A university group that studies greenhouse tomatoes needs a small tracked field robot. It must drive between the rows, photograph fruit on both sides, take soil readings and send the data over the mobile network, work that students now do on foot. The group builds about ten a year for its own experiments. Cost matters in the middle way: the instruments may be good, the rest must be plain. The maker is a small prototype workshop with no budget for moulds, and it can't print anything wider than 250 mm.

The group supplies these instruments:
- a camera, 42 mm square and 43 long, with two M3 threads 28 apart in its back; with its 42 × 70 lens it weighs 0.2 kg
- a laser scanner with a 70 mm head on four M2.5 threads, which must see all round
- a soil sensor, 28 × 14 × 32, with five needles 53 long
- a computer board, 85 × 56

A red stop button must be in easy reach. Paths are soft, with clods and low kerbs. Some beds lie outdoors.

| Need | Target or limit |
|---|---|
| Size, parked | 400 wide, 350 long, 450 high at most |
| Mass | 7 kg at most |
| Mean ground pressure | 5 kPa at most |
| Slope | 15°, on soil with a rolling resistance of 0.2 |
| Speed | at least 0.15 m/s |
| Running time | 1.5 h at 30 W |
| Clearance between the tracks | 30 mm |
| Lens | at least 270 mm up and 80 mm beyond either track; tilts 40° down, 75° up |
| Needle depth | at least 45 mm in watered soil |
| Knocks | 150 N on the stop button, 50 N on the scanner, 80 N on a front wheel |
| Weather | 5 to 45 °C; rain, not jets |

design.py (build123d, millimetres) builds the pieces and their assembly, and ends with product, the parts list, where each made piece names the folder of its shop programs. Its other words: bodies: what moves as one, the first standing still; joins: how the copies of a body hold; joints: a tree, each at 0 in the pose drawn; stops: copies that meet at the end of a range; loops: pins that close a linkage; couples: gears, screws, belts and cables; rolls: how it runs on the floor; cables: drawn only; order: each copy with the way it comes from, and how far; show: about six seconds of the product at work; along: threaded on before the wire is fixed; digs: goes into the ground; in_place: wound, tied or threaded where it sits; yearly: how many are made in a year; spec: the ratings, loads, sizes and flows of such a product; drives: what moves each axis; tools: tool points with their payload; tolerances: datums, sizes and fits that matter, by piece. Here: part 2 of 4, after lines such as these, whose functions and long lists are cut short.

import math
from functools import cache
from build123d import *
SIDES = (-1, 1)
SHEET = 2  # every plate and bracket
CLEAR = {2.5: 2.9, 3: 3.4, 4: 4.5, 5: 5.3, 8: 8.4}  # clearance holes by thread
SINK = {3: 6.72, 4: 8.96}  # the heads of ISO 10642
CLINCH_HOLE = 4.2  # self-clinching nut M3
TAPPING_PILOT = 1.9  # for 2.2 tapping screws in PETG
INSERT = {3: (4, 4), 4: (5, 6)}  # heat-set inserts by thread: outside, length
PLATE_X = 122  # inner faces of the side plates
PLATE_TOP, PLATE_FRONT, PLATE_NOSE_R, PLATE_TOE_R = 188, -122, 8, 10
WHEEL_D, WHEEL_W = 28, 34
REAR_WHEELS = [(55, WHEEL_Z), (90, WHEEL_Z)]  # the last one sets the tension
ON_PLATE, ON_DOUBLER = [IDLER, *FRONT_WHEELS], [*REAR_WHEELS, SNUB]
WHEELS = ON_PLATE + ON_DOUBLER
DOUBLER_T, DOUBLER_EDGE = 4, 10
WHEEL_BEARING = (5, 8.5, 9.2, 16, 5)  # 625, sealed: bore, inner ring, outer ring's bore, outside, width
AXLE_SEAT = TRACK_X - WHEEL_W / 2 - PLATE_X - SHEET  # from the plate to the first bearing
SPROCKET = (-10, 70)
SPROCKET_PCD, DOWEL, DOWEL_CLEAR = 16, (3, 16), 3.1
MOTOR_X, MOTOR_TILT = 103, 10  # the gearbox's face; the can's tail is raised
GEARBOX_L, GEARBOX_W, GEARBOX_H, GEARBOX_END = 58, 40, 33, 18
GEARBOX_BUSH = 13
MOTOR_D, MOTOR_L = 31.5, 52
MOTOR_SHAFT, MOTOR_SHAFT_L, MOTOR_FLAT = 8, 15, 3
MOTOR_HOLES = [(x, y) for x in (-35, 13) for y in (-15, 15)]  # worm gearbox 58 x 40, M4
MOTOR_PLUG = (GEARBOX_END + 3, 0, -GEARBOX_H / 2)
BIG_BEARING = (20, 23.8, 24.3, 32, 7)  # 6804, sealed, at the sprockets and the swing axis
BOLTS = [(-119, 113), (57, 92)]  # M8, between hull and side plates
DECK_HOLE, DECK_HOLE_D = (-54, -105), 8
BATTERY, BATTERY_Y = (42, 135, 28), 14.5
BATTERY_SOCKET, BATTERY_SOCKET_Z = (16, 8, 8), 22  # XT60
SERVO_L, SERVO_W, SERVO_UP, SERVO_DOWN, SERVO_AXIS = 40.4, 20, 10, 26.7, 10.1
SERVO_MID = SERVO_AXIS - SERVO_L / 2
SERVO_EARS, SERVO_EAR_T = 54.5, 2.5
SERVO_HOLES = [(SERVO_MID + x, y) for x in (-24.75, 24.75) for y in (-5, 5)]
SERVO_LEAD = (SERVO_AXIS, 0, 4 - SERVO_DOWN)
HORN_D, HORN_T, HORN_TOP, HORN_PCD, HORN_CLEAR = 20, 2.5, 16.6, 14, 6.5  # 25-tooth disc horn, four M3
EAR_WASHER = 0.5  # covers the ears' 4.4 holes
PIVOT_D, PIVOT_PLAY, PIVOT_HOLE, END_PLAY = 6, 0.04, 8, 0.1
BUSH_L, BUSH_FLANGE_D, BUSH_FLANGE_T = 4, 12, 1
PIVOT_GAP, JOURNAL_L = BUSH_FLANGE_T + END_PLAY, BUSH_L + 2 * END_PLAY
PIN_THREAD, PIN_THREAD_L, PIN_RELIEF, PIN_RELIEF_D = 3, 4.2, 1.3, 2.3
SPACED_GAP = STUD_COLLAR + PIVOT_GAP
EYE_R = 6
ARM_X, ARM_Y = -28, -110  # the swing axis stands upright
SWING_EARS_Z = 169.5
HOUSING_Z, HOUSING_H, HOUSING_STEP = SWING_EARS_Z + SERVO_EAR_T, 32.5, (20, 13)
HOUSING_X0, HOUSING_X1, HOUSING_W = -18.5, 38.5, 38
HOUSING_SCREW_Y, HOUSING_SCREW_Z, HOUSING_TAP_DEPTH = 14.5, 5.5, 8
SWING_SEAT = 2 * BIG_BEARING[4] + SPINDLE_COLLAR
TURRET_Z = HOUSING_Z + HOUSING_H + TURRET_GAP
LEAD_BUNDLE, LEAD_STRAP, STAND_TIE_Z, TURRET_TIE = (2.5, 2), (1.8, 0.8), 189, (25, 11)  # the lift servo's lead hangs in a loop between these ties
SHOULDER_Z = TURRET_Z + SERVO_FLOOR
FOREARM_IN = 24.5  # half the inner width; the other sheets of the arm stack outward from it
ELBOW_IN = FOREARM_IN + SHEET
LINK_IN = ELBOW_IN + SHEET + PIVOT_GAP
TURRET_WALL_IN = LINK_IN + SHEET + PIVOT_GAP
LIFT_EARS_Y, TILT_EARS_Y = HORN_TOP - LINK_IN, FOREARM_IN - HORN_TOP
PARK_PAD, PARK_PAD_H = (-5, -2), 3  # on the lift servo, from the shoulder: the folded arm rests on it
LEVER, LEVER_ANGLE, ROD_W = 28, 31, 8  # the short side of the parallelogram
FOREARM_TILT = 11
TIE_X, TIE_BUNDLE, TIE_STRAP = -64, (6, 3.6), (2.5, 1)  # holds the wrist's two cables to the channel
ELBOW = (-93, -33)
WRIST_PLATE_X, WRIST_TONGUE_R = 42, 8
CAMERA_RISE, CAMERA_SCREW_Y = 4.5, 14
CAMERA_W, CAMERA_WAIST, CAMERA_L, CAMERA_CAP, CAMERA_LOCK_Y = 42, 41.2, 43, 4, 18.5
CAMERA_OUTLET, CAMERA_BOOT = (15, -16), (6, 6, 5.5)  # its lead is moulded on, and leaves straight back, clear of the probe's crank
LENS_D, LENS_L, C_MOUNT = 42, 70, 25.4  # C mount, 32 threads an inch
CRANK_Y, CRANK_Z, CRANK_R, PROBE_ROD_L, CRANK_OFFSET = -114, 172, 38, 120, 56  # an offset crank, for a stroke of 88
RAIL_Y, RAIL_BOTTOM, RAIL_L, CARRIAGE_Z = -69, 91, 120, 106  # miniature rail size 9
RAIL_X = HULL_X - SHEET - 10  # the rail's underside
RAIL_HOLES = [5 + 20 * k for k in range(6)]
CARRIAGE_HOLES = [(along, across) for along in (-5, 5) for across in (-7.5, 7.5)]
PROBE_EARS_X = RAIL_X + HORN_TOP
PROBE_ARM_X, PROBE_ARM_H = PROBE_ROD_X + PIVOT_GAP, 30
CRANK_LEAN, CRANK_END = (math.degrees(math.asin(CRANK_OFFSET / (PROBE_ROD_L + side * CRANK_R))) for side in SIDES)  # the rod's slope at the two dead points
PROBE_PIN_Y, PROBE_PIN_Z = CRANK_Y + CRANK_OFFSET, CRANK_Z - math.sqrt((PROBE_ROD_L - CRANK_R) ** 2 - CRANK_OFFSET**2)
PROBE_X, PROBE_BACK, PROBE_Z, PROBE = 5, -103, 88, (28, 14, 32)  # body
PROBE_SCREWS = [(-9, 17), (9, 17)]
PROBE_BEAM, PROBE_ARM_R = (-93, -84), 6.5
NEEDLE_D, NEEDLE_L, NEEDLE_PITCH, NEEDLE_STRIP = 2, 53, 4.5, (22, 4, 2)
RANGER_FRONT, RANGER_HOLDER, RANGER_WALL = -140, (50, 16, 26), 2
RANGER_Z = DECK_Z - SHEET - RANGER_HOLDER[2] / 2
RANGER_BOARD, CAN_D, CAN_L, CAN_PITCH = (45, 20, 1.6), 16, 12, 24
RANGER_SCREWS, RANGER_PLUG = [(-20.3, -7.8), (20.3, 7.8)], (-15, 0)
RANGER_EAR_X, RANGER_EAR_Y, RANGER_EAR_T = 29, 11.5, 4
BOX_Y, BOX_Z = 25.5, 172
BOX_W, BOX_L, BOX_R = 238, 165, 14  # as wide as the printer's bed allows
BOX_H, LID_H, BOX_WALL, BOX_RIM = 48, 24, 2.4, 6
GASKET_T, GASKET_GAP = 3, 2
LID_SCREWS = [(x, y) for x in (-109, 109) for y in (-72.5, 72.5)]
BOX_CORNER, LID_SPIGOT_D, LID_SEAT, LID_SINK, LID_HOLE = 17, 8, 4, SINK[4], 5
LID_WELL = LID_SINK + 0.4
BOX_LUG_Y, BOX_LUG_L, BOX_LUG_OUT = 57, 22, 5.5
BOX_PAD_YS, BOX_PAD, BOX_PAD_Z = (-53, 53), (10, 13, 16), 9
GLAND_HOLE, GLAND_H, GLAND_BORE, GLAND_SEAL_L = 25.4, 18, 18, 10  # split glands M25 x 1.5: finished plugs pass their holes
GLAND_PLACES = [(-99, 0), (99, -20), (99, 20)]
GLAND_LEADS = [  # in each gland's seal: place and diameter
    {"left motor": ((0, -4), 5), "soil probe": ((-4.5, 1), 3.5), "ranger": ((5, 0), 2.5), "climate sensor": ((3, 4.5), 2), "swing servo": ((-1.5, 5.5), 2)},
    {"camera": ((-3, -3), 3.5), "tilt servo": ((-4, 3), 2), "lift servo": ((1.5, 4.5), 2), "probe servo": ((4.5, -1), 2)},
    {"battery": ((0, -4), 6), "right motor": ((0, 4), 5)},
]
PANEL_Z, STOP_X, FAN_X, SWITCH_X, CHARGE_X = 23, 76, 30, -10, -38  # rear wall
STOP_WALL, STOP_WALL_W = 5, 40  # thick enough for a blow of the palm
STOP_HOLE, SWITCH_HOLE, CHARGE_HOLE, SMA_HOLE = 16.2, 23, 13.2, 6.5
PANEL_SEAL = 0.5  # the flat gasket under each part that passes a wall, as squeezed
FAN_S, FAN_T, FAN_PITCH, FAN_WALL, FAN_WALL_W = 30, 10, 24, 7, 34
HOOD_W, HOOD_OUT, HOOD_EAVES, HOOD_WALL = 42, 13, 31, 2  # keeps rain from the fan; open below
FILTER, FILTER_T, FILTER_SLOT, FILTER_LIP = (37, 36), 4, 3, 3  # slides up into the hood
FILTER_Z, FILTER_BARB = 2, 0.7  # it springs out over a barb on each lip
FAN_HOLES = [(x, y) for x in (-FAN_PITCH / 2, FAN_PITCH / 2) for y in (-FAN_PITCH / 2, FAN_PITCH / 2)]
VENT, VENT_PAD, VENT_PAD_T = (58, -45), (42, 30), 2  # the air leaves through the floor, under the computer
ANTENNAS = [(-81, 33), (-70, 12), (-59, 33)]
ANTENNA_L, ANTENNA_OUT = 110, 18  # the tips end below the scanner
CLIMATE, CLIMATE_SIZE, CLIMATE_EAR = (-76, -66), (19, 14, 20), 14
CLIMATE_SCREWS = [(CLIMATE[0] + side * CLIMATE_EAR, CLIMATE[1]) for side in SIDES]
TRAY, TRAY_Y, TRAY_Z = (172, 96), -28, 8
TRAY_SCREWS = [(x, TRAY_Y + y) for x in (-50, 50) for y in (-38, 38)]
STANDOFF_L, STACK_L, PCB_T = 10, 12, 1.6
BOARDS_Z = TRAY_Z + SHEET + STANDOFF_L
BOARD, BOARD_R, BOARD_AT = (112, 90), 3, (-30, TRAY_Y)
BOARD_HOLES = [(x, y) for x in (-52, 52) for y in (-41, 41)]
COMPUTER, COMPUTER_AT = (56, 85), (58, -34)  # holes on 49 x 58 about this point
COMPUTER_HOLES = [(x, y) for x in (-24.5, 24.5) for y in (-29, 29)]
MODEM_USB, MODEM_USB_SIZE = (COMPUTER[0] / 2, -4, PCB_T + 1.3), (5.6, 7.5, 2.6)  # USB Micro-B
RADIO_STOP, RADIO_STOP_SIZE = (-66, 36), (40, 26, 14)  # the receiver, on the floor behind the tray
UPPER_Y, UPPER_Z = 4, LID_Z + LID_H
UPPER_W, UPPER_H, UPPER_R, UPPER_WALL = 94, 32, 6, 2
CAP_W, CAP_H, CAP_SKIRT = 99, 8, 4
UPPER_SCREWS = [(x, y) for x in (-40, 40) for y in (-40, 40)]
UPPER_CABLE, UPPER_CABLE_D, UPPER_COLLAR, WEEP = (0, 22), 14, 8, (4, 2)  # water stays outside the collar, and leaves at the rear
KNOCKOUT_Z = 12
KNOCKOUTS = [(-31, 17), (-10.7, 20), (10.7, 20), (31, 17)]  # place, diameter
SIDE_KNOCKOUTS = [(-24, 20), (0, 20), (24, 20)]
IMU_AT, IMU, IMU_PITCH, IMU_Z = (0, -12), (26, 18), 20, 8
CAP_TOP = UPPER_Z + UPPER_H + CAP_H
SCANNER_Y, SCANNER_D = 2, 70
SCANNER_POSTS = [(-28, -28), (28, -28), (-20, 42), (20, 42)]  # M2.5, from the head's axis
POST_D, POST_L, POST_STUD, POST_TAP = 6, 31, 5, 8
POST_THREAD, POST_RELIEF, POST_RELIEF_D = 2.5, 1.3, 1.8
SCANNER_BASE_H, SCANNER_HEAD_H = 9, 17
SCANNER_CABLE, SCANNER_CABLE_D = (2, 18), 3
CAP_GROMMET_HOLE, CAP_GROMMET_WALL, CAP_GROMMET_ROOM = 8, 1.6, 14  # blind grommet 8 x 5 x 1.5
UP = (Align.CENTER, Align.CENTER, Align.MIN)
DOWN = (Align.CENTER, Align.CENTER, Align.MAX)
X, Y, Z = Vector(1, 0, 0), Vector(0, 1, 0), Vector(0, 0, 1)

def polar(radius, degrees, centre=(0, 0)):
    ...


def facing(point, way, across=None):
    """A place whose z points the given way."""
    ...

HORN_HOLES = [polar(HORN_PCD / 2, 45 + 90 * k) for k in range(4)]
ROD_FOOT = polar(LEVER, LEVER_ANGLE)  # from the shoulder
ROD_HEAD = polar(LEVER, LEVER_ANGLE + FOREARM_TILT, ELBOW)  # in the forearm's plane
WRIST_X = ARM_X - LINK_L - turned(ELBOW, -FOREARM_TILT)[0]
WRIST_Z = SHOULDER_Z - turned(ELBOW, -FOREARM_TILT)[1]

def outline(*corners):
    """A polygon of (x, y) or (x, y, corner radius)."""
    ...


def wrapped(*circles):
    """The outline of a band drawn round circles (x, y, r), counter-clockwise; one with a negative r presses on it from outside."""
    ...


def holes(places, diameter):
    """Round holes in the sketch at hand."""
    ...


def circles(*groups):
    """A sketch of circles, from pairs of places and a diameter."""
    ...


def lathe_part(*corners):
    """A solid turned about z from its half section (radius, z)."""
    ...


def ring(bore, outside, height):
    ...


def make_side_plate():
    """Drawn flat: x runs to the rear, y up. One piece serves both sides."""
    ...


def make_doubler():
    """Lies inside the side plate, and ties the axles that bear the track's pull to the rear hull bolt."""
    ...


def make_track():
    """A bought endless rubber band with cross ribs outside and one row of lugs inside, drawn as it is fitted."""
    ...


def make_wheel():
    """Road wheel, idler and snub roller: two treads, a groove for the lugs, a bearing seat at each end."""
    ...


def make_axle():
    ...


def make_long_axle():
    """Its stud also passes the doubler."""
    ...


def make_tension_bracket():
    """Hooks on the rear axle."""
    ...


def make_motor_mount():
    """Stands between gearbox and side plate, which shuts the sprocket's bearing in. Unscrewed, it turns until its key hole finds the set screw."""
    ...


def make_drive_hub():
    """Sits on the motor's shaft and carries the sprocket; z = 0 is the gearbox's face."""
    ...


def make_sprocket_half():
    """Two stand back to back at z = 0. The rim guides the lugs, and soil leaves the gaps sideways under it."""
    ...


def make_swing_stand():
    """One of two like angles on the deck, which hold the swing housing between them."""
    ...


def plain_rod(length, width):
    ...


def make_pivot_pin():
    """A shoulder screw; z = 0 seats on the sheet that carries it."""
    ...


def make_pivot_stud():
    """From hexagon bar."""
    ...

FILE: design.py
def make_probe_rod():
    return plain_rod(PROBE_ROD_L, ROD_W)


def probe_arm_outline():
    left, right = PROBE_X - PROBE[0] / 2, PROBE_X + PROBE[0] / 2
    back = PROBE_PIN_Y + EYE_R
    return outline((RAIL_X, PROBE_BEAM[0], 3), (RAIL_X, back, 1), (PROBE_ARM_X, back, 1), (PROBE_ARM_X, PROBE_BEAM[1], PROBE_ARM_R), (right - 6, PROBE_BEAM[1], 10), (left, PROBE_BEAM[0], 3), (left, PROBE_BACK, 1),
                   (right, PROBE_BACK, 1), (right, PROBE_BEAM[0], PROBE_ARM_R))


def make_probe_arm():
    """Reaches from the rail across to the probe."""
    with BuildPart() as arm:
        extrude(probe_arm_outline(), PROBE_ARM_H)
        with Locations(*[facing((PROBE_ARM_X, RAIL_Y, z), -X) for z in RAIL_HOLES[:2]]):  # the rod passes over these screws
            CounterSinkHole(CLEAR[3] / 2, SINK[3] / 2, RAIL_X - PROBE_ARM_X, 90)
        with Locations(facing((PROBE_ARM_X, PROBE_PIN_Y, PROBE_PIN_Z - RAIL_BOTTOM), -X)):
            Hole(PIN_THREAD / 2, RAIL_X - PROBE_ARM_X)
        with Locations(*[facing((PROBE_X + x, PROBE_BACK, PROBE_Z + z - RAIL_BOTTOM), Y) for x, z in PROBE_SCREWS]):
            Cylinder(3 / 2, HOUSING_TAP_DEPTH, align=UP, mode=Mode.SUBTRACT)
    return arm.part


def make_ranger_holder():
    """A case, open at the back; the origin is the middle of its face."""
    wide, deep, high = RANGER_HOLDER
    back = Plane(origin=(0, 0, 0), x_dir=X, z_dir=Y)
    with BuildPart() as holder:
        with BuildSketch(back):
            add(outline((-wide / 2, -high / 2), (wide / 2, -high / 2), (wide / 2, high / 2, 4), (-wide / 2, high / 2, 4)))
        extrude(amount=deep)
        with BuildSketch(Plane.XY.offset(high / 2)):
            tip = RANGER_EAR_X + 4
            add(outline((-wide / 2, 1), (wide / 2, 1), (tip, 9), (tip, deep), (-tip, deep), (-tip, 9)))
            holes([(side * RANGER_EAR_X, RANGER_EAR_Y) for side in SIDES], CLEAR[3])
        extrude(amount=-RANGER_EAR_T)
        with BuildSketch(back.offset(RANGER_WALL)):
            RectangleRounded(wide - 2 * RANGER_WALL, high - 2 * RANGER_WALL, 2)
        extrude(amount=deep, mode=Mode.SUBTRACT)
        with BuildSketch(back.offset(RANGER_WALL)):  # seats for the board in two corners
            with Locations(*[(x + math.copysign(0.5, x), y + math.copysign(0.5, y)) for x, y in RANGER_SCREWS]):
                RectangleRounded(6, 6, 2)
            holes(RANGER_SCREWS, TAPPING_PILOT)
        extrude(amount=CAN_L - RANGER_WALL)
        with BuildSketch(back):
            add(circles(([(side * CAN_PITCH / 2, 0) for side in SIDES], CAN_D + 0.6)))
            with Locations((0, -7.5)):
                SlotOverall(8, 2.4)
        extrude(amount=RANGER_WALL, mode=Mode.SUBTRACT)
    return holder.part


# ---------------------------------------------------------------- boxes


def box_outline(inset=0):
    with BuildSketch() as shape:
        RectangleRounded(BOX_W - 2 * inset, BOX_L - 2 * inset, BOX_R - inset)
    return shape.sketch


def box_corners(inset=1):
    """The four blocks that take the lid's screws."""
    with BuildSketch() as shape:
        with GridLocations(BOX_W, BOX_L, 2, 2):
            RectangleRounded(2 * BOX_CORNER, 2 * BOX_CORNER, 6)
        add(box_outline(inset), mode=Mode.INTERSECT)
    return shape.sketch


def box_shell(height, edge):
    """A tray, open at the top, whose wall widens into a rim for the gasket."""
    lip = height - 2
    with BuildPart() as shell:
        extrude(box_outline(), height)
        chamfer(shell.edges().group_by(Axis.Z)[0], edge)
        for z, inset in ((BOX_WALL, BOX_WALL + 1.5), (BOX_WALL + 1.5, BOX_WALL), (lip - 4.5, BOX_WALL), (lip, BOX_RIM), (height, BOX_RIM)):
            with BuildSketch(Plane.XY.offset(z)):
                add(box_outline(inset))
        loft(ruled=True, mode=Mode.SUBTRACT)
        with BuildSketch(Plane.XY.offset(BOX_WALL)):
            add(box_corners())
        extrude(amount=height - BOX_WALL)
    return shell.part


def box_lugs(*profile):
    """Four lugs on the side walls, from their section (out, z)."""
    with BuildPart() as lugs:
        with BuildSketch(Plane.XZ.offset(BOX_LUG_Y)):
            add(outline(*[(BOX_W / 2 + out, z) for out, z in profile]))
        extrude(amount=BOX_LUG_L / 2, both=True)
        mirror(about=Plane.XZ)
        mirror(about=Plane.YZ)
    return lugs.part


def hood_section(out, eaves, width, low=0):
    """A lean-to on the rear wall, with a roof at 45 degrees."""
    with BuildPart() as hood:
        with BuildSketch(Plane.YZ.offset(FAN_X)):
            add(outline((BOX_L / 2, low), (BOX_L / 2 + out, low), (BOX_L / 2 + out, eaves), (BOX_L / 2, eaves + out)))
        extrude(amount=width / 2, both=True)
    return hood.part


def make_main_box():
    rear = Plane(origin=(0, BOX_L / 2, 0), x_dir=X, z_dir=-Y)
    with BuildPart() as box:
        add(box_shell(BOX_H, 1.5))
        add(box_lugs((-1, BOX_H), (-1, BOX_H - 18), (BOX_LUG_OUT, BOX_H - 10), (BOX_LUG_OUT, BOX_H - 2), (BOX_LUG_OUT - 2, BOX_H)))
        with Locations(*[(side * (PLATE_X - BOX_PAD[0] / 2), y) for side in SIDES for y in BOX_PAD_YS]):
            Box(*BOX_PAD, align=UP)
        for side in SIDES:  # ledges that set the box down between the side plates
            for y in BOX_PAD_YS:
                with BuildSketch(Plane.XZ.offset(-y)):
                    add(outline(*[(side * x, PLATE_TOP - BOX_Z + z) for x, z in ((BOX_W / 2 - 1, 0), (PLATE_X, 0), (PLATE_X + SHEET, SHEET), (BOX_W / 2 - 1, 4 * SHEET))]))
                extrude(amount=BOX_PAD[1] / 2, both=True)
        for x, wide, thick in ((STOP_X, STOP_WALL_W, STOP_WALL), (FAN_X, FAN_WALL_W, FAN_WALL)):
            with Locations((x, BOX_L / 2 - 1, BOX_WALL)):
                Box(wide, thick - 1, BOX_H - BOX_WALL, align=(Align.CENTER, Align.MAX, Align.MIN))
        add(hood_section(HOOD_OUT, HOOD_EAVES, HOOD_W))
        add(hood_section(HOOD_OUT - HOOD_WALL, HOOD_EAVES - 1, HOOD_W - 2 * (HOOD_WALL + FILTER_LIP)), mode=Mode.SUBTRACT)
        add(hood_section(FILTER_SLOT, FILTER_Z + FILTER[1], HOOD_W - 2 * HOOD_WALL, FILTER_Z), mode=Mode.SUBTRACT)
        add(hood_section(FILTER_SLOT - FILTER_BARB, FILTER_Z, HOOD_W - 2 * HOOD_WALL), mode=Mode.SUBTRACT)
        with Locations(*CLIMATE_SCREWS):
            Cylinder(4.5, TRAY_Z - 0.5, align=UP)
        with Locations(*TRAY_SCREWS):
            Cylinder(4.5, TRAY_Z, align=UP)
        with Locations(*[(x, y, TRAY_Z) for x, y in TRAY_SCREWS], *[facing((x, y, 0), -Z) for x, y in CLIMATE_SCREWS]):
            Hole(INSERT[3][0] / 2, INSERT[3][1] + 2)
        with Locations(rear.offset(FAN_WALL)), Locations(*[(FAN_X + x, PANEL_Z + z) for x, z in FAN_HOLES]):
            Hole(INSERT[3][0] / 2, INSERT[3][1] + 1.5)
        with Locations(*[(x, y, BOX_H) for x, y in LID_SCREWS], *[facing((side * PLATE_X, y, BOX_PAD_Z), X * side) for side in SIDES for y in BOX_PAD_YS]):
            Hole(INSERT[4][0] / 2, INSERT[4][1] + 2)
        with BuildSketch():
            add(circles((GLAND_PLACES, GLAND_HOLE)))
            with Locations(VENT), GridLocations(5, 0, 7, 1):
                SlotOverall(24, 2.5, rotation=90)
        extrude(amount=BOX_WALL, mode=Mode.SUBTRACT)
        with BuildSketch(rear):
            add(circles(([(STOP_X, PANEL_Z)], STOP_HOLE), ([(SWITCH_X, PANEL_Z)], SWITCH_HOLE), ([(CHARGE_X, PANEL_Z)], CHARGE_HOLE), (ANTENNAS, SMA_HOLE)))
            for x, length in ((-9, 15), (-4.5, 23), (0, 26), (4.5, 23), (9, 15)):  # the fan's grille
                with Locations((FAN_X + x, PANEL_Z)):
                    SlotOverall(length, 2.7, rotation=90)
        extrude(amount=FAN_WALL, mode=Mode.SUBTRACT)
    return box.part


def make_main_lid():
    """Drawn open side up, as it is printed. Its four spigots stop the gasket's squeeze."""
    with BuildPart() as lid:
        add(box_shell(LID_H, 2.4))
        add(box_lugs((-1, LID_H), (-1, LID_H - 13), (1.5, LID_H - 10), (1.5, LID_H - 7), (BOX_LUG_OUT - 2, LID_H - 4.5), (BOX_LUG_OUT - 2, LID_H)))
        with Locations(*[(x, y, LID_H) for x, y in LID_SCREWS]):
            Cylinder(LID_SPIGOT_D / 2, GASKET_GAP, align=UP)
        extrude(circles((LID_SCREWS, LID_HOLE)), LID_H + GASKET_GAP, mode=Mode.SUBTRACT)
        extrude(circles((LID_SCREWS, LID_WELL)), LID_H - LID_SEAT - 0.2, mode=Mode.SUBTRACT)
        with Locations(*[(x, y, LID_H - LID_SEAT - 0.2) for x, y in LID_SCREWS]):
            Cone(LID_WELL / 2, 1.2, LID_SINK / 2 - 1, align=UP, mode=Mode.SUBTRACT)
        y = UPPER_Y - BOX_Y
        extrude(circles(([(sx, y + sy) for sx, sy in UPPER_SCREWS], CLEAR[3]), ([(UPPER_CABLE[0], y + UPPER_CABLE[1])], UPPER_CABLE_D)), BOX_WALL, mode=Mode.SUBTRACT)
    return lid.part


def make_lid_gasket():
    with BuildPart() as gasket:
        with BuildSketch():
            add(box_outline())
            add(box_outline(BOX_RIM), mode=Mode.SUBTRACT)
            add(box_corners())
            holes(LID_SCREWS, LID_SPIGOT_D + 0.6)
        extrude(amount=GASKET_T)
    return gasket.part


def foam_pad(size, thickness):
    with BuildPart() as pad:
        with BuildSketch():
            RectangleRounded(*size, 3)
        extrude(amount=thickness)
    return pad.part


def make_fan_filter():
    """Open-cell filter foam; the hood's lips squeeze it by a quarter, and it is drawn out from below."""
    return foam_pad(FILTER, FILTER_T)


def make_vent_filter():
    return foam_pad(VENT_PAD, VENT_PAD_T)


def make_board_tray():
    with BuildPart() as tray:
        with BuildSketch():
            with Locations((0, TRAY_Y)):
                RectangleRounded(*TRAY, 4)
            holes(TRAY_SCREWS, CLEAR[3])
            holes([Vector(BOARD_AT) + p for p in BOARD_HOLES], CLEAR[3])
            holes([Vector(COMPUTER_AT) + p for p in COMPUTER_HOLES], CLEAR[2.5])
            with Locations(BOARD_AT):  # windows let air under the boards
                RectangleRounded(92, 62, 8, mode=Mode.SUBTRACT)
            with Locations((COMPUTER_AT[0], TRAY_Y - 6)):
                RectangleRounded(38, 48, 8, mode=Mode.SUBTRACT)
        extrude(amount=SHEET)
    return tray.part


def make_drive_board():
    with BuildPart() as board:
        with BuildSketch():
            RectangleRounded(*BOARD, BOARD_R)
            holes(BOARD_HOLES, 3.2)
        extrude(amount=PCB_T)
    return board.part


def make_upper_box():
    """A junction box; its closed knock-outs are raised rings on a solid wall"""
    with BuildPart() as box:
        with BuildSketch():
            RectangleRounded(UPPER_W, UPPER_W, UPPER_R)
        extrude(amount=UPPER_H)
        with BuildSketch(Plane.XY.offset(UPPER_WALL)):
            RectangleRounded(UPPER_W - 2 * UPPER_WALL, UPPER_W - 2 * UPPER_WALL, UPPER_R - UPPER_WALL)
            with GridLocations(UPPER_W, UPPER_W, 2, 2):
                RectangleRounded(22, 22, 4, mode=Mode.SUBTRACT)
        extrude(amount=UPPER_H, mode=Mode.SUBTRACT)
        for way, rings in ((-Y, KNOCKOUTS), (Y, KNOCKOUTS), (-X, SIDE_KNOCKOUTS), (X, SIDE_KNOCKOUTS)):
            with BuildSketch(Plane(origin=way * UPPER_W / 2 + Z * KNOCKOUT_Z, x_dir=Z.cross(way), z_dir=way)):
                for x, d in rings:
                    with Locations((x, 0)):
                        for outer in (d / 2, d / 4):
                            Circle(outer)
                            Circle(outer - 1.2, mode=Mode.SUBTRACT)
                for (left, d), (right, next_d) in zip(rings, rings[1:]):  # webs from ring to ring
                    start, end = left + d / 2 - 0.6, right - next_d / 2 + 0.6
                    with Locations(((start + end) / 2, 0)):
                        Rectangle(end - start, 2.4)
            extrude(amount=0.6)
        seats = [(IMU_AT[0] + side * IMU_PITCH / 2, IMU_AT[1]) for side in SIDES]
        extrude(circles((seats, 6)), IMU_Z)
        extrude(circles(([UPPER_CABLE], UPPER_CABLE_D + 2 * UPPER_WALL)), UPPER_COLLAR)
        with Locations((UPPER_W / 3 + 1, UPPER_W / 2, UPPER_WALL)):
            Box(WEEP[0], 3 * UPPER_WALL, WEEP[1], align=UP, mode=Mode.SUBTRACT)
        with Locations(*[(x, y, IMU_Z) for x, y in seats]):
            Hole(TAPPING_PILOT / 2, IMU_Z - UPPER_WALL)
        extrude(circles((UPPER_SCREWS, CLEAR[3]), ([UPPER_CABLE], UPPER_CABLE_D)), UPPER_H, mode=Mode.SUBTRACT)
    return box.part


def make_upper_lid():
    """z = 0 is its top; the skirt laps over the box."""
    posts = [(x, y + SCANNER_Y - UPPER_Y) for x, y in SCANNER_POSTS]
    high = CAP_H + CAP_SKIRT
    with BuildPart() as lid:
        with BuildSketch():
            RectangleRounded(CAP_W, CAP_W, UPPER_R + 2.5)
        extrude(amount=-high)
        chamfer(lid.edges().group_by(Axis.Z)[-1], 1.6)
        with BuildSketch(Plane.XY.offset(-CAP_H)):
            RectangleRounded(UPPER_W + 0.8, UPPER_W + 0.8, UPPER_R + 0.4)
        extrude(amount=-CAP_SKIRT, mode=Mode.SUBTRACT)
        with BuildSketch(Plane.XY.offset(-BOX_WALL)):
            RectangleRounded(UPPER_W - 2 * UPPER_WALL, UPPER_W - 2 * UPPER_WALL, UPPER_R - UPPER_WALL)
            with GridLocations(UPPER_W, UPPER_W, 2, 2):
                RectangleRounded(22, 22, 4, mode=Mode.SUBTRACT)
        extrude(amount=-CAP_H, mode=Mode.SUBTRACT)
        with Locations((0, 0, -high)), GridLocations(60, CAP_W, 2, 2):  # notches for a blade
            Box(10, 5, 1.2, align=UP, mode=Mode.SUBTRACT)
        with Locations(*[facing((x, y, -CAP_H), -Z) for x, y in UPPER_SCREWS]):
            Hole(INSERT[3][0] / 2, CAP_H - 1.4)
        extrude(circles((posts, CLEAR[2.5]), ([SCANNER_CABLE], CAP_GROMMET_HOLE)), -BOX_WALL, mode=Mode.SUBTRACT)
        with Locations((*SCANNER_CABLE, -CAP_GROMMET_WALL)):
            Cylinder(CAP_GROMMET_ROOM / 2, BOX_WALL, align=DOWN, mode=Mode.SUBTRACT)
    return lid.part


def make_scanner_post():
    """M2.5 inside at the foot, and a stud at the top."""
    r, stud, neck, top = POST_D / 2, POST_THREAD / 2, POST_RELIEF_D / 2, POST_L + POST_STUD
    return lathe_part((stud, 0), (r, 0), (r, POST_L), (neck, POST_L), (neck, POST_L + POST_RELIEF), (stud, POST_L + POST_RELIEF), (stud, top - 0.3), (stud - 0.3, top), (0, top), (0, POST_TAP), (stud, POST_TAP))


# ---------------------------------------------------------------- standard parts


def hexagon(across, height, bore=0):
    with BuildPart() as part:
        with BuildSketch():
            RegularPolygon(across / 2, 6, major_radius=False)
        extrude(amount=height)
        corner, cut = across / math.sqrt(3) + 0.02, across / 16
        add(lathe_part((bore / 2, 0), (across / 2 - 0.02, 0), (corner, cut), (corner, height - cut), (across / 2 - 0.02, height), (bore / 2, height)), mode=Mode.INTERSECT)
    return part.part


def shank(d, length):
    return lathe_part((0, -length), (0.38 * d, -length), (d / 2, 0.12 * d - length), (d / 2, 0), (0, 0))


def key_socket(across, top, depth):
    with BuildPart() as part:
        with BuildSketch(Plane.XY.offset(top)):
            RegularPolygon(across / 2, 6, major_radius=False)
        extrude(amount=-depth)
    return part.part


@cache
def make_button_screw(d, length):
    """ISO 7380"""
    head, high, key = {2.5: (4.7, 1.4, 1.5), 3: (5.7, 1.65, 2), 4: (7.6, 2.2, 2.5)}[d]
    with BuildPart() as screw:
        with BuildSketch(Plane.XZ):
            with BuildLine():
                Polyline((key * 0.6, high), (0, high), (0, 0), (head / 2, 0), (head / 2, 0.15 * high))
                RadiusArc((head / 2, 0.15 * high), (key * 0.6, high), -0.6 * head)
            make_face()
        revolve(axis=Axis.Z)
        add(shank(d, length))
        add(key_socket(key, high, 0.6 * high), mode=Mode.SUBTRACT)
    return screw.part


@cache
def make_cap_screw(d, length):
    """ISO 4762"""
    head, key = 1.5 * d + 1, 2.5
    with BuildPart() as screw:
        Cylinder(head / 2, d, align=UP)
        chamfer(screw.edges().group_by(Axis.Z)[-1], d / 12)
        add(shank(d, length))
        add(key_socket(key, d, 0.55 * d), mode=Mode.SUBTRACT)
    return screw.part


@cache
def make_sunk_screw(d, length):
    """ISO 10642; z = 0 is the top of its head."""
    with BuildPart() as screw:
        add(shank(d, length))
        Cone(d / 2, SINK[d] / 2, (SINK[d] - d) / 2, align=DOWN)
        add(key_socket({3: 2, 4: 2.5}[d], 0, 0.37 * d), mode=Mode.SUBTRACT)
    return screw.part


def make_well_cap():
    """Pushed into a screw's well, where its rib is squeezed; z = 0 is the top of the lid."""
    r = LID_WELL / 2
    return lathe_part((0, 0.6), (r + 0.5, 0.6), (r + 1, 0), (r, 0), (r, -1.5), (r + 0.3, -2), (r + 0.3, -3.5), (r - 0.4, -5), (r - 1.5, -5), (r - 1.5, -1), (0, -1))


def make_dowel():
    """ISO 2338"""
    with BuildPart() as dowel:
        Cylinder(DOWEL[0] / 2, DOWEL[1], align=UP)
        chamfer(dowel.edges().filter_by(GeomType.CIRCLE), 0.3)
    return dowel.part


def make_pivot_bush():
    """z = 0 is the flange's seat."""
    bore, r, rim, low = PIVOT_D / 2, PIVOT_HOLE / 2, BUSH_FLANGE_D / 2, BUSH_FLANGE_T - BUSH_L
    return lathe_part((bore, low), (r - 0.3, low), (r, low + 0.5), (r, 0), (rim, 0), (rim, BUSH_FLANGE_T), (bore + 0.3, BUSH_FLANGE_T), (bore, BUSH_FLANGE_T - 0.3))


@cache
def make_tapping_screw(d, length):
    head, high = 1.9 * d, 0.83 * d
    with BuildPart() as screw:
        add(lathe_part((0, -length), (0.1 * d, -length), (d / 2, 0.8 * d - length), (d / 2, 0), (head / 2, 0), (head / 2, 0.55 * high), (0.33 * head, high), (0, high)))
        with Locations((0, 0, high)), PolarLocations(0, 2, angular_range=180):
            Box(0.55 * head, 0.2 * d, 0.5 * high, align=DOWN, mode=Mode.SUBTRACT)
    return screw.part


def make_set_screw():
    """ISO 4026 M4 x 6"""
    with BuildPart() as screw:
        add(shank(4, 6))
        add(key_socket(2, 0, 2.3), mode=Mode.SUBTRACT)
    return screw.part


def make_hull_bolt():
    """ISO 4017 M8 x 70"""
    with BuildPart() as bolt:
        add(hexagon(13, 5.3))
        add(shank(8, 70))
    return bolt.part


def make_dome_nut():
    """DIN 1587 M5"""
    with BuildPart() as nut:
        add(hexagon(8, 4))
        add(lathe_part((0, 4), (3.8, 4), (3.8, 10, 3.7), (0, 10)))
        Cylinder(2.5, 6, align=UP, mode=Mode.SUBTRACT)
    return nut.part


@cache
def make_lock_nut(d):
    """ISO 10511"""
    across = {3: 5.5, 4: 7}[d]
    with BuildPart() as nut:
        add(hexagon(across, 0.8 * d, d))
        add(lathe_part((d / 2, 0.8 * d), (0.47 * across, 0.8 * d), (0.4 * across, d + 1), (d / 2, d + 1)))
    return nut.part


def make_clinch_nut():
    return lathe_part((1.5, -0.9), (CLINCH_HOLE / 2, -0.9), (CLINCH_HOLE / 2, 0), (3.15, 0), (3.15, 1.5), (1.5, 1.5))


@cache
def make_insert(d):
    outside, length = INSERT[d]
    return lathe_part((d / 2, -length), (outside / 2, -length), (outside / 2, 0), (d / 2, 0))


@cache
def make_clip(groove):
    """DIN 6799"""
    with BuildPart() as clip:
        with BuildSketch():
            Circle({4: 9, 5: 11}[groove] / 2)
            Circle(groove / 2, mode=Mode.SUBTRACT)
            Rectangle(2 * groove, 0.825 * groove, align=(Align.MIN, Align.CENTER), mode=Mode.SUBTRACT)
        extrude(amount=0.7)
    return clip.part


@cache
def make_standoff(d, length):
    with BuildPart() as standoff:
        add(hexagon(d + 2.5, length))
        add(shank(d, 6))
        with Locations((0, 0, length)):
            Hole(d / 2, 2 * d)
    return standoff.part


def make_grommet():
    """z = 0 is the top of the sheet."""
    r, bore, rim = DECK_HOLE_D / 2, 2.5, DECK_HOLE_D / 2 + 1.5
    return lathe_part((bore, -SHEET - 1.5), (rim, -SHEET - 1.5, 1), (rim, -SHEET), (r, -SHEET), (r, 0), (rim, 0), (rim, 1.5, 1), (bore, 1.5))


def make_cap_grommet():
    """Its skin is pierced smaller than the scanner's cable, and drawn as stretched round it; z = 0 is the lid's top."""
    r, bore, rim, lip, skin = CAP_GROMMET_HOLE / 2, 2.5, 6, 1.8, 0.8
    low = -CAP_GROMMET_WALL
    return lathe_part((bore, low - lip), (rim, low - lip, 0.7), (rim, low), (r, low), (r, 0), (rim, 0), (rim, lip, 0.7), (SCANNER_CABLE_D / 2, lip), (SCANNER_CABLE_D / 2, lip - skin), (bore, lip - skin))


def make_park_pad():
    """Self-adhesive foot 10 x 3."""
    return lathe_part((0, -PARK_PAD_H), (4.2, -PARK_PAD_H), (5, 0), (0, 0))


@cache
def make_cable_tie(bundle, strap=TIE_STRAP):
    """Closed through two slots; z = 0 is the underside of the sheet."""
    wide, thick = strap
    across, high = bundle[0], SHEET + bundle[1]
    with BuildPart() as tie:
        with BuildSketch(Plane.YZ):
            with Locations((0, high / 2)):
                RectangleRounded(across + 2 * thick, high + 2 * thick, thick)
                Rectangle(across, high, mode=Mode.SUBTRACT)
        extrude(amount=wide / 2, both=True)
        with Locations((0, across / 2 + thick / 2, high)):
            Box(wide + 2.2 * thick, 2 * wide, 3.6 * thick, align=UP)
    return tie.part


def make_gland():
    """M25 x 1.5; z = 0 seats on the outside of the wall."""
    bore = GLAND_BORE / 2
    with BuildPart() as gland:
        add(lathe_part((bore, -8), (11.8, -8), (12.5, -7.3), (12.5, 0), (15, 0), (15, 1), (13, 1), (13, GLAND_H, 2), (bore, GLAND_H)))
        with Locations((0, 0, 1)):
            add(hexagon(30, 5, GLAND_BORE))
    return gland.part


def make_gland_seal(k):
    """Slit to each of its holes, so that it goes onto finished leads."""
    with BuildPart() as seal:
        with BuildSketch(Plane.XY.offset(GLAND_H)):
            Circle(GLAND_BORE / 2)
            for place, d in GLAND_LEADS[k].values():
                holes([place], d)
        extrude(amount=-GLAND_SEAL_L)
    return seal.part


# ---------------------------------------------------------------- bought units


def make_gearbox():
    """One six-pole socket at its end serves motor and encoder."""
    with BuildPart() as gearbox:
        with BuildSketch():
            with Locations((GEARBOX_END - GEARBOX_L / 2, 0)):
                RectangleRounded(GEARBOX_L, GEARBOX_W, 3)
        extrude(amount=-GEARBOX_H)
        Cylinder(GEARBOX_BUSH / 2, 1, align=UP)
        with Locations(MOTOR_PLUG):
            Box(3, 8, 16, align=(Align.MAX, Align.CENTER, Align.CENTER))
        with Locations((0, 0, 1)):
            Hole(MOTOR_SHAFT / 2 + 0.05, GEARBOX_H - 1)
        with Locations(*MOTOR_HOLES):
            Hole(4 / 2, 6)
    return gearbox.part


def make_motor_can():
    r = MOTOR_D / 2
    with BuildPart() as motor:
        with Locations(facing((GEARBOX_END - GEARBOX_L, 0, -GEARBOX_H / 2), -X)):
            add(lathe_part((0, 0), (r, 0), (r, MOTOR_L, 1.5), (5.5, MOTOR_L), (5.5, MOTOR_L + 2.4, 0.8), (2.5, MOTOR_L + 2.4), (2.5, MOTOR_L + 1.4), (0, MOTOR_L + 1.4)))
    return motor.part


def make_motor_shaft():
    with BuildPart() as shaft:
        with Locations((0, 0, MOTOR_SHAFT_L)):
            Cylinder(MOTOR_SHAFT / 2, MOTOR_SHAFT_L + GEARBOX_H - 2.5, align=DOWN)
        chamfer(shaft.edges().group_by(Axis.Z)[-1], 0.4)
        with Locations((MOTOR_FLAT, 0, MOTOR_SHAFT_L)):
            Box(MOTOR_SHAFT, MOTOR_SHAFT, 12, align=(Align.MIN, Align.CENTER, Align.MAX), mode=Mode.SUBTRACT)
    return shaft.part


def make_servo_case():
    with BuildPart() as case:
        with BuildSketch(Plane.XY.offset(-SERVO_DOWN)):
            with Locations((SERVO_MID, 0)):
                RectangleRounded(SERVO_L, SERVO_W, 1)
        extrude(amount=SERVO_DOWN + SERVO_UP)
        with BuildSketch(Plane.XY.offset(-3), Plane.XY.offset(-17.5)):  # seams between lid, middle and floor
            with Locations((SERVO_MID, 0)):
                Rectangle(SERVO_L + 1, SERVO_W + 1)
                RectangleRounded(SERVO_L - 0.5, SERVO_W - 0.5, 0.8, mode=Mode.SUBTRACT)
        extrude(amount=0.3, mode=Mode.SUBTRACT)
        with BuildSketch():
            with Locations((SERVO_MID, 0)):
                RectangleRounded(SERVO_EARS, SERVO_W, 1.6)
            holes(SERVO_HOLES, 4.4)
        extrude(amount=SERVO_EAR_T)
        with BuildSketch(Plane.XY.offset(SERVO_UP)):
            add(circles(([(0, 0)], 13), ([(-8, 0)], 10)))
        extrude(amount=1.6)
        with Locations((0, 0, SERVO_UP + 1.6)):
            Hole(3, 6)
        with Locations(SERVO_LEAD):
            Box(2, 6, 3.5)
    return case.part

def make_servo_output():
    """The splined shaft with its disc horn and sunk centre screw."""
    with BuildPart() as output:
        add(lathe_part((0, SERVO_UP - 4), (2.95, SERVO_UP - 4), (2.95, SERVO_UP + 2), (4.4, SERVO_UP + 2), (4.4, HORN_TOP - HORN_T), (HORN_D / 2, HORN_TOP - HORN_T), (HORN_D / 2, HORN_TOP),
                       (3, HORN_TOP), (3, HORN_TOP - 1.8), (2.7, HORN_TOP - 1.8), (2.7, HORN_TOP - 0.1, 1), (0, HORN_TOP - 0.1)))
        with Locations(*[(x, y, HORN_TOP) for x, y in HORN_HOLES]):
            Hole(3 / 2, HORN_T)
    return output.part


def make_camera():
    """z is the optical axis, from the back; y is up."""
    with BuildPart() as camera:
        for z, length, across in ((0, CAMERA_CAP, CAMERA_W), (CAMERA_CAP, CAMERA_L - 2 * CAMERA_CAP, CAMERA_WAIST), (CAMERA_L - CAMERA_CAP, CAMERA_CAP, CAMERA_W)):
            with BuildSketch(Plane.XY.offset(z)) as section:
                Rectangle(across, across)
                chamfer(section.vertices(), 3)
            extrude(amount=length)
        with BuildSketch(Plane.XY.offset(CAMERA_CAP)):  # flutes along the lower half of the sides
            with Locations((0, -9)), GridLocations(CAMERA_WAIST, 6, 2, 3):
                Rectangle(1.2, 1)
        extrude(amount=CAMERA_L - 2 * CAMERA_CAP, mode=Mode.SUBTRACT)
        with Locations((0, CAMERA_LOCK_Y, CAMERA_L)):  # the mount ring's lock screw
            add(lathe_part((0, 0), (2, 0), (2, 3, 0.8), (0, 3)))
        with Locations((0, 0, CAMERA_L)):
            Hole(C_MOUNT / 2, 12)
        with Locations(*[facing((side * CAMERA_SCREW_Y, 0, 0), -Z) for side in SIDES]):
            Hole(3 / 2, 6)
        with Locations(CAMERA_OUTLET):
            Box(*CAMERA_BOOT, align=DOWN)
    return camera.part


def make_lens():
    r = LENS_D / 2
    with BuildPart() as lens:
        add(lathe_part((9, -4), (C_MOUNT / 2, -4), (C_MOUNT / 2, 0), (15.5, 0), (15.5, 4), (12.5, 4), (12.5, 7), (14.5, 7), (14.5, 10), (13.5, 10), (13.5, 19), (r - 0.5, 30), (r + 0.5, 30), (r + 0.5, 37),
                       (r - 0.7, 37), (r - 0.7, 38), (r, 38), (r, 64), (r - 0.5, 64), (r - 0.5, 66), (r, 66), (r, LENS_L, 1), (r - 2.5, LENS_L),
                       (r - 2.5, LENS_L - 3), (r - 3.7, LENS_L - 3), (r - 3.7, LENS_L - 5.4), (r - 2.5, LENS_L - 5.95), (r - 2.5, LENS_L - 8), (9, 30)))
        for z, length, radius, count, groove in ((7, 3, 14.5, 24, 0.8), (31, 5, r + 0.5, 48, 0.7), (39, 10, r, 30, 1.4)):  # the grips of iris, zoom and focus
            with BuildSketch(Plane.XY.offset(z)):
                with PolarLocations(radius, count):
                    Rectangle(groove, groove)
            extrude(amount=length, mode=Mode.SUBTRACT)
    return lens.part


def make_lens_glass():
    r = LENS_D / 2 - 2.5
    with BuildPart() as glass:
        with BuildSketch(Plane.XZ):
            with BuildLine():
                Polyline((0, LENS_L - 2), (0, LENS_L - 8), (r, LENS_L - 8), (r, LENS_L - 6))
                RadiusArc((r, LENS_L - 6), (0, LENS_L - 2), -45)
            make_face()
        revolve(axis=Axis.Z)
    return glass.part


def rail_section(play):
    w, waist = 4.5 + play, 3.7 + play
    half = [(w, -play), (w, 2.9), (waist, 3.8), (waist, 4.4), (w, 5.2), (w, 6.5 + play)]
    return outline(*half, *[(-y, z) for y, z in half[::-1]])


def make_rail():
    """Tapped from below; x runs along it from its lower end."""
    with BuildPart() as rail:
        with BuildSketch(Plane.YZ):
            add(rail_section(0))
        extrude(amount=RAIL_L)
        extrude(circles(([(x, 0) for x in RAIL_HOLES], 3)), 6.5, mode=Mode.SUBTRACT)
    return rail.part


def make_carriage():
    with BuildPart() as carriage:
        with Locations((0, 0, 2)):
            Box(18.9, 20, 8, align=UP)
            Box(28.9, 19.4, 7.6, align=UP)
        with BuildSketch(Plane.YZ):
            add(rail_section(0.05))
        extrude(amount=15, both=True, mode=Mode.SUBTRACT)
        with Locations(*[(x, y, 10) for x, y in CARRIAGE_HOLES]):
            Hole(3 / 2, 3.5)
    return carriage.part


def make_probe_body():
    with BuildPart() as body:
        Box(*PROBE, align=UP)
        fillet(body.edges().filter_by(Axis.Y), 2)
        Box(*NEEDLE_STRIP, align=UP, mode=Mode.SUBTRACT)
        with BuildSketch(Plane.XZ):
            add(circles((PROBE_SCREWS, CLEAR[3])))
        extrude(amount=PROBE[1], both=True, mode=Mode.SUBTRACT)
        with Locations(facing((-PROBE[0] / 2, 0, PROBE[2] - 7), -X)):
            Cylinder(3.5, 4, align=UP)
    return body.part


def make_probe_needles():
    """Five needles in the strip that is potted into the body."""
    with BuildPart() as needles:
        Box(*NEEDLE_STRIP, align=UP)
        with GridLocations(NEEDLE_PITCH, 0, 5, 1):
            add(lathe_part((0, 0), (0, -NEEDLE_L), (0.2, -NEEDLE_L), (NEEDLE_D / 2, 4 - NEEDLE_L), (NEEDLE_D / 2, 0)))
    return needles.part


def make_ranger_board():
    """z = 0 is the face that carries the cans, which point to -z."""
    with BuildPart() as board:
        with BuildSketch():
            RectangleRounded(*RANGER_BOARD[:2], 1.5)
            holes(RANGER_SCREWS, 2.4)
        extrude(amount=RANGER_BOARD[2])
        with Locations((*RANGER_PLUG, RANGER_BOARD[2])):
            Box(10, 5, 3, align=UP)
    return board.part


def make_ranger_can():
    return lathe_part((0, 0), (CAN_D / 2, 0), (CAN_D / 2, CAN_L + 0.5, 0.5), (CAN_D / 2 - 1.8, CAN_L + 0.5), (CAN_D / 2 - 1.8, CAN_L - 2), (0, CAN_L - 2))


def make_ranger_mesh():
    return lathe_part((0, CAN_L - 2), (CAN_D / 2 - 1.8, CAN_L - 2), (CAN_D / 2 - 1.8, CAN_L - 1), (0, CAN_L - 1))


def make_battery():
    with BuildPart() as pack:
        Box(*BATTERY, align=UP)
        fillet(pack.edges(), 2.5)
        with Locations((0, BATTERY[1] / 2 - 1, BATTERY_SOCKET_Z)):
            Box(*BATTERY_SOCKET, align=(Align.CENTER, Align.MIN, Align.CENTER))
    return pack.part


def make_scanner_base():
    """z = 0 stands on the posts; the belt motor hangs under the tail."""
    r = SCANNER_D / 2
    with BuildPart() as base:
        with BuildSketch():
            Circle(r - 1)
            add(wrapped((0, 0, 26), (0, 47, 15)))
            for x, y in SCANNER_POSTS:
                add(wrapped((0.6 * x, 0.6 * y, 9), (x, y, 3.6)))
        extrude(amount=SCANNER_BASE_H - 3)
        with Locations((0, 0, SCANNER_BASE_H - 3)):
            add(lathe_part((0, 0), (r, 0), (r, 1.5), (r - 2, 1.5), (r - 2, 3), (0, 3)))
        with Locations((0, 47, 0)):
            Cylinder(12, 13, align=DOWN)
            Cylinder(6, SCANNER_BASE_H, align=UP)
        with Locations((0, 4, 0)):
            Box(40, 36, 4, align=DOWN)
        with Locations((0, 0, SCANNER_BASE_H)):
            Hole(15.05, 6)
        with Locations(*[facing((x, y, 0), -Z) for x, y in SCANNER_POSTS]):
            Hole(2.5 / 2, POST_STUD + 0.6)
    return base.part


def make_scanner_head():
    r, low = SCANNER_D / 2, SCANNER_BASE_H + 0.6
    with BuildPart() as head:
        add(lathe_part((0, low - 6.2), (15, low - 6.2), (15, low), (r, low), (r, low + SCANNER_HEAD_H, 1), (0, low + SCANNER_HEAD_H)))
        with Locations(*[facing((x, r, low + SCANNER_HEAD_H / 2), Y) for x in (-14, 12)]):  # laser and receiver
            Hole(5, 8)
    return head.part


def make_antenna():
    """z runs out of the wall, and the blade rises along y."""
    with BuildPart() as antenna:
        add(lathe_part((3.175, 3), (4.8, 3), (4.8, 11), (4, 11), (4, ANTENNA_OUT + 4, 2), (0, ANTENNA_OUT + 4), (0, 8), (3.175, 8)))
        for y, wide, deep in ((0, 9.6, 9), (45, 9.6, 9), (ANTENNA_L, 6, 5)):
            with BuildSketch(Plane(origin=(0, y, ANTENNA_OUT), x_dir=X, z_dir=Y)):
                RectangleRounded(wide, deep, 1.5)
        loft(ruled=True)
    return antenna.part


def make_antenna_socket():
    """SMA bulkhead, 1/4-36; z = 0 is the outside of the wall."""
    with BuildPart() as socket:
        add(lathe_part((0, -12), (2, -12), (2, -BOX_WALL - 1), (3.175, -BOX_WALL - 1), (3.175, 7.5), (0, 7.5)))
        with Locations((0, 0, -BOX_WALL - 2)):
            add(hexagon(8, 2))
    return socket.part


def make_stop_body():
    with BuildPart() as body:
        add(lathe_part((0, -9.5), (8, -9.5), (8, 0), (10, 0), (10, 5, 1.2), (6.7, 5), (6.7, 0), (0, 0)))
    return body.part


def make_stop_head():
    return lathe_part((0, 4.2), (6.65, 4.2), (6.65, 13), (15, 13, 1.5), (15, 27, 7), (0, 27))


def make_stop_contacts():
    with BuildPart() as contacts:
        with Locations((0, 0, -9.5)):
            Box(20, 20, 6, align=DOWN)
            Box(17.3, 17.8, 18.5, align=DOWN)
        with Locations((0, 0, -28)), GridLocations(8.8, 0, 2, 1):
            Box(2.8, 0.5, 6, align=DOWN)
    return contacts.part


def make_main_switch():
    r, grip = SWITCH_HOLE / 2 - 0.15, BOX_WALL + PANEL_SEAL
    with BuildPart() as switch:
        add(lathe_part((0, -17), (r, -17), (r, 0), (13, 0), (13, 2.2, 1), (9.6, 2.2), (9.6, 4.5, 2), (0, 4.5)))
        with BuildSketch(Plane.XZ):  # sprung wings behind the wall
            for side in SIDES:
                add(outline((side * (r - 1), -grip), (side * (r + 0.7), -grip), (side * (r - 0.2), -15), (side * (r - 1), -15)))
        extrude(amount=2.5, both=True)
        with Locations((0, 0, -17)), GridLocations(0, 7, 1, 2):
            Box(6.3, 0.8, 8, align=DOWN)
    return switch.part


def make_charge_socket():
    """Two shrouded contacts behind a key; z = 0 seats on its gasket."""
    with BuildPart() as socket:
        add(lathe_part((0, -12), (6.5, -12), (6.5, 0), (9.5, 0), (9.5, 3), (6.5, 3), (6.5, 10), (0, 10)))
        with BuildSketch(Plane.XY.offset(10)):
            add(circles(([(0, -2), (0, 2)], 1.6), ([(5, 0)], 2)))
        extrude(amount=-6, mode=Mode.SUBTRACT)
        with Locations((0, 0, -12)), GridLocations(0, 4, 1, 2):
            Cylinder(1, 4.5, align=DOWN)
    return socket.part


def make_charge_cap():
    return lathe_part((6.5, 3), (8.5, 3), (8.5, 12.5, 1.5), (0, 12.5), (0, 10.5), (6.5, 10.5))


def make_fan_frame():
    with BuildPart() as frame:
        with BuildSketch():
            RectangleRounded(FAN_S, FAN_S, 2.5)
            holes([(0, 0)], 27.6)
            holes(FAN_HOLES, 3.2)
        extrude(amount=FAN_T)
        Cylinder(8, 1.8, align=UP)
        with PolarLocations(10.5, 3, start_angle=-90):
            Box(8, 3.4, 1.8, align=UP)
    return frame.part


def make_fan_rotor():
    with BuildPart() as rotor:
        with Locations((0, 0, 1.8)):
            Cylinder(8, FAN_T - 2.3, align=UP)
        with Locations((0, 0, 5.8)), PolarLocations(10, 7):
            Box(5.4, 7, 0.7, rotation=(40, 0, 0))
    return rotor.part


def make_computer():
    """85 x 56; the origin lies amid its four holes, and the ports look to +y."""
    end = COMPUTER[1] - 32.5
    with BuildPart() as computer:
        with BuildSketch():
            with Locations((0, end - COMPUTER[1] / 2)):
                RectangleRounded(*COMPUTER, 3)
            holes(COMPUTER_HOLES, 2.7)
        extrude(amount=PCB_T)
        for x, y, size in ((-19, end - 7, (14, 17, 16)), (-1, end - 7, (14, 17, 16)), (18, end - 9, (16, 21, 13.5)), (-24.5, 0, (5, 51, STACK_L)), (2, -3, (15, 15, 7))):
            with Locations((x, y, PCB_T)):
                Box(*size, align=UP)
    return computer.part


def make_modem():
    with BuildPart() as modem:
        with BuildSketch():
            RectangleRounded(COMPUTER[0], 65, 3)
            holes(COMPUTER_HOLES, 2.7)
        extrude(amount=PCB_T)
        for x, y, size in ((-3, -2, (30, 52, 5)), (17, 16, (6, 18, 1.5)), (-24.5, 0, (5, 51, 8.5))):
            with Locations((x, y, PCB_T)):
                Box(*size, align=UP)
        with Locations(MODEM_USB):
            Box(*MODEM_USB_SIZE, align=(Align.MAX, Align.CENTER, Align.CENTER))
    return modem.part


def make_radio_stop():
    """The receiver; its lead leaves from the top."""
    with BuildPart() as receiver:
        Box(*RADIO_STOP_SIZE, align=UP)
        fillet(receiver.edges().filter_by(Axis.Z), 2)
    return receiver.part


def make_inertial_sensor():
    with BuildPart() as board:
        with BuildSketch():
            RectangleRounded(*IMU, 2)
            holes([(side * IMU_PITCH / 2, 0) for side in SIDES], 2.4)
        extrude(amount=PCB_T)
        for y, size in ((-2, (5, 4, 1)), (6, (10, 5, 4))):
            with Locations((0, y, PCB_T)):
                Box(*size, align=UP)
    return board.part


def make_climate_sensor():
    """Hangs from z = 0 by two ears."""
    with BuildPart() as sensor:
        with BuildSketch():
            SlotCenterToCenter(2 * CLIMATE_EAR, 8)
            holes([(side * CLIMATE_EAR, 0) for side in SIDES], CLEAR[3])
        extrude(amount=-2)
        Box(*CLIMATE_SIZE, align=DOWN)
        with Locations((0, 0, -CLIMATE_SIZE[2])), GridLocations(4, 0, 4, 1):
            Box(1.5, CLIMATE_SIZE[1] - 4, 2, align=UP, mode=Mode.SUBTRACT)
    return sensor.part


# ---------------------------------------------------------------- places

FLIP = Rot(180, 0, 0)


def at(point, z=0):
    return Pos(point[0], point[1], z)


def outward(side, x, place):
    """A place on one side of the robot; its z points outward, its x to the rear."""
    return facing((side * x, *place), X * side, Y)


def inward(side, x, place):
    return facing((side * x, *place), X * -side, Y)


def on_horn(servo, thickness):
    return [servo * at(p, HORN_TOP + thickness) for p in HORN_HOLES]


def on_ears(z):
    return [servo * at(p, z) for servo in (LIFT_SERVO, TILT_SERVO, PROBE_SERVO) for p in SERVO_HOLES]


PLATE_OUT = PLATE_X + SHEET
MOTORS = [facing((side * MOTOR_X, *SPROCKET), X * side, (0, *polar(1, -MOTOR_TILT))) for side in SIDES]
AXLES = [outward(side, PLATE_OUT, p) for side in SIDES for p in WHEELS]
WHEEL_SEATS = [axle * Pos(0, 0, AXLE_SEAT + z) for axle in AXLES for z in (0, WHEEL_W - WHEEL_BEARING[4])]
DOUBLER_IN = PLATE_X - DOUBLER_T
TENSIONERS = [inward(side, DOUBLER_IN, REAR_WHEELS[-1]) for side in SIDES]
AXLE_WASHERS = [inward(side, PLATE_X if p in ON_PLATE else DOUBLER_IN, p) for side in SIDES for p in WHEELS if p != REAR_WHEELS[-1]]
AXLE_NUTS = [inward(side, PLATE_X - 1 if p in ON_PLATE else DOUBLER_IN - (SHEET if p == REAR_WHEELS[-1] else 1), p) for side in SIDES for p in WHEELS]
HULL_BOLTS = [outward(side, 0, p) for side in SIDES for p in BOLTS]
INNER_WASHERS = [inward(side, x, p) for side in SIDES for x, p in zip((PLATE_X, DOUBLER_IN), BOLTS)]

SWING_SERVO = Pos(ARM_X, ARM_Y, SWING_EARS_Z) * Rot(0, 0, 180)
SWING_BEARINGS = [Pos(ARM_X, ARM_Y, HOUSING_Z + HOUSING_H - z) for z in (SWING_SEAT, BIG_BEARING[4])]
TURRET = Pos(ARM_X, ARM_Y, TURRET_Z)
SHOULDER = Pos(ARM_X, ARM_Y, SHOULDER_Z)
FOREARM = Pos(WRIST_X, ARM_Y, WRIST_Z) * Rot(0, FOREARM_TILT, 0)
WRIST = Pos(WRIST_X, ARM_Y, WRIST_Z)
LIFT_SERVO = SHOULDER * facing((0, LIFT_EARS_Y, 0), -Y, X)
TILT_SERVO = WRIST * facing((0, TILT_EARS_Y, 0), Y, -X)
TILT_HORN = FOREARM * facing((0, TILT_EARS_Y, 0), Y, -X)
CAMERA = WRIST * facing((WRIST_PLATE_X + SHEET, 0, CAMERA_RISE), X, Y)
PROBE_SERVO = facing((PROBE_EARS_X, CRANK_Y, CRANK_Z), -X, -Z)
PROBE_HORN = PROBE_SERVO * Rot(0, 0, -CRANK_LEAN)
ROD_WAY = Vector(0, *polar(1, 90 + CRANK_LEAN))  # from the probe up to the crank pin
PROBE_BODY = Pos(PROBE_X, PROBE_BACK - PROBE[1] / 2, PROBE_Z)
CARRIAGE = facing((RAIL_X, RAIL_Y, CARRIAGE_Z), X, Z)
RANGER = facing((0, RANGER_FRONT + CAN_L, RANGER_Z), Y, X)
CANS = [RANGER * Pos(side * CAN_PITCH / 2, 0, 0) * FLIP for side in SIDES]

# Each pivot stands on the face of the sheet that carries it
CARRIERS = {
    "shoulder": SHOULDER * facing((0, LINK_IN + SHEET, 0), Y),
    "rod foot": SHOULDER * facing((ROD_FOOT[0], TURRET_WALL_IN + SHEET, ROD_FOOT[1]), Y),
    "near elbow": FOREARM * facing((ELBOW[0], -ELBOW_IN - SHEET, ELBOW[1]), -Y),
    "far elbow": FOREARM * facing((ELBOW[0], ELBOW_IN + SHEET, ELBOW[1]), Y),
    "wrist": WRIST * facing((0, PIVOT_GAP - FOREARM_IN, 0), -Y),
    "rod head": FOREARM * facing((ROD_HEAD[0], ELBOW_IN + SHEET, ROD_HEAD[1]), Y),
    "crank pin": PROBE_HORN * Pos(-CRANK_R, 0, HORN_TOP + SHEET),
    "probe pin": facing((PROBE_ARM_X, PROBE_PIN_Y, PROBE_PIN_Z), -X),
}
SPACED = ["rod head", "crank pin"]
PLAIN = [name for name in CARRIERS if name not in SPACED]
FLANGE_OUT = ["rod foot", "probe pin"]  # here the bush's flange lies under the pin's head, and keeps the rod's eye on
PIVOTS = {name: place * Pos(0, 0, SPACED_GAP if name in SPACED else PIVOT_GAP) for name, place in CARRIERS.items()}
BUSHES = {name: place * (Pos(0, 0, SHEET) if name in FLANGE_OUT else FLIP) for name, place in PIVOTS.items()}
LEAD_TIES = [TURRET * facing((TURRET_TIE[0], TURRET_WALL_IN, TURRET_TIE[1]), Y, -X), facing((ARM_X + HOUSING_X1, ARM_Y, STAND_TIE_Z), X, -Z)]

BOX = Pos(0, BOX_Y, BOX_Z)
UPPER = Pos(0, UPPER_Y, UPPER_Z)
SCANNER = Pos(0, SCANNER_Y, CAP_TOP + POST_L)
GLANDS = [BOX * at(p) * FLIP for p in GLAND_PLACES]
DRIVE_BOARD = BOX * at(BOARD_AT, BOARDS_Z)
COMPUTER_BOARD = BOX * at(COMPUTER_AT, BOARDS_Z)
MODEM_BOARD = COMPUTER_BOARD * Pos(0, 0, PCB_T + STACK_L)
IMU_BOARD = UPPER * at(IMU_AT, IMU_Z)


def panel(x, z=PANEL_Z):
    """A place on the outside of the rear wall."""
    return BOX * facing((x, BOX_L / 2, z), Y, -X)


BEHIND, SEALED = Pos(0, 0, -BOX_WALL) * FLIP, Pos(0, 0, PANEL_SEAL)
FAN = panel(FAN_X) * Pos(0, 0, -FAN_WALL) * FLIP


if __name__ == "__main__":
    side_plate, doubler, track, wheel, axle, long_axle, dome_nut = make_side_plate(), make_doubler(), make_track(), make_wheel(), make_axle(), make_long_axle(), make_dome_nut()
    small_inner, small_outer = ring(*WHEEL_BEARING[:2], WHEEL_BEARING[4]), ring(*WHEEL_BEARING[2:])
    big_inner, big_outer = ring(*BIG_BEARING[:2], BIG_BEARING[4]), ring(*BIG_BEARING[2:])
    m3_washer, m5_washer, m8_washer, m8_nut = ring(3.2, 7, EAR_WASHER), ring(5.3, 10, 1), ring(8.4, 16, 1.6), hexagon(13, 6.8, 8)
    gearbox, motor_can, motor_shaft, motor_mount = make_gearbox(), make_motor_can(), make_motor_shaft(), make_motor_mount()
    drive_hub, sprocket_half, dowel, set_screw, tension_bracket = make_drive_hub(), make_sprocket_half(), make_dowel(), make_set_screw(), make_tension_bracket()
    hull_bolt, swing_stand, clinch_nut, servo_case, servo_output = make_hull_bolt(), make_swing_stand(), make_clinch_nut(), make_servo_case(), make_servo_output()
    m3_nut, m2_5_nut, park_pad = hexagon(5.5, 2.4, 3), hexagon(5, 2, 2.5), make_park_pad()
    pivot_bush, pivot_pin, pivot_stud, ranger_can, ranger_mesh = make_pivot_bush(), make_pivot_pin(), make_pivot_stud(), make_ranger_can(), make_ranger_mesh()
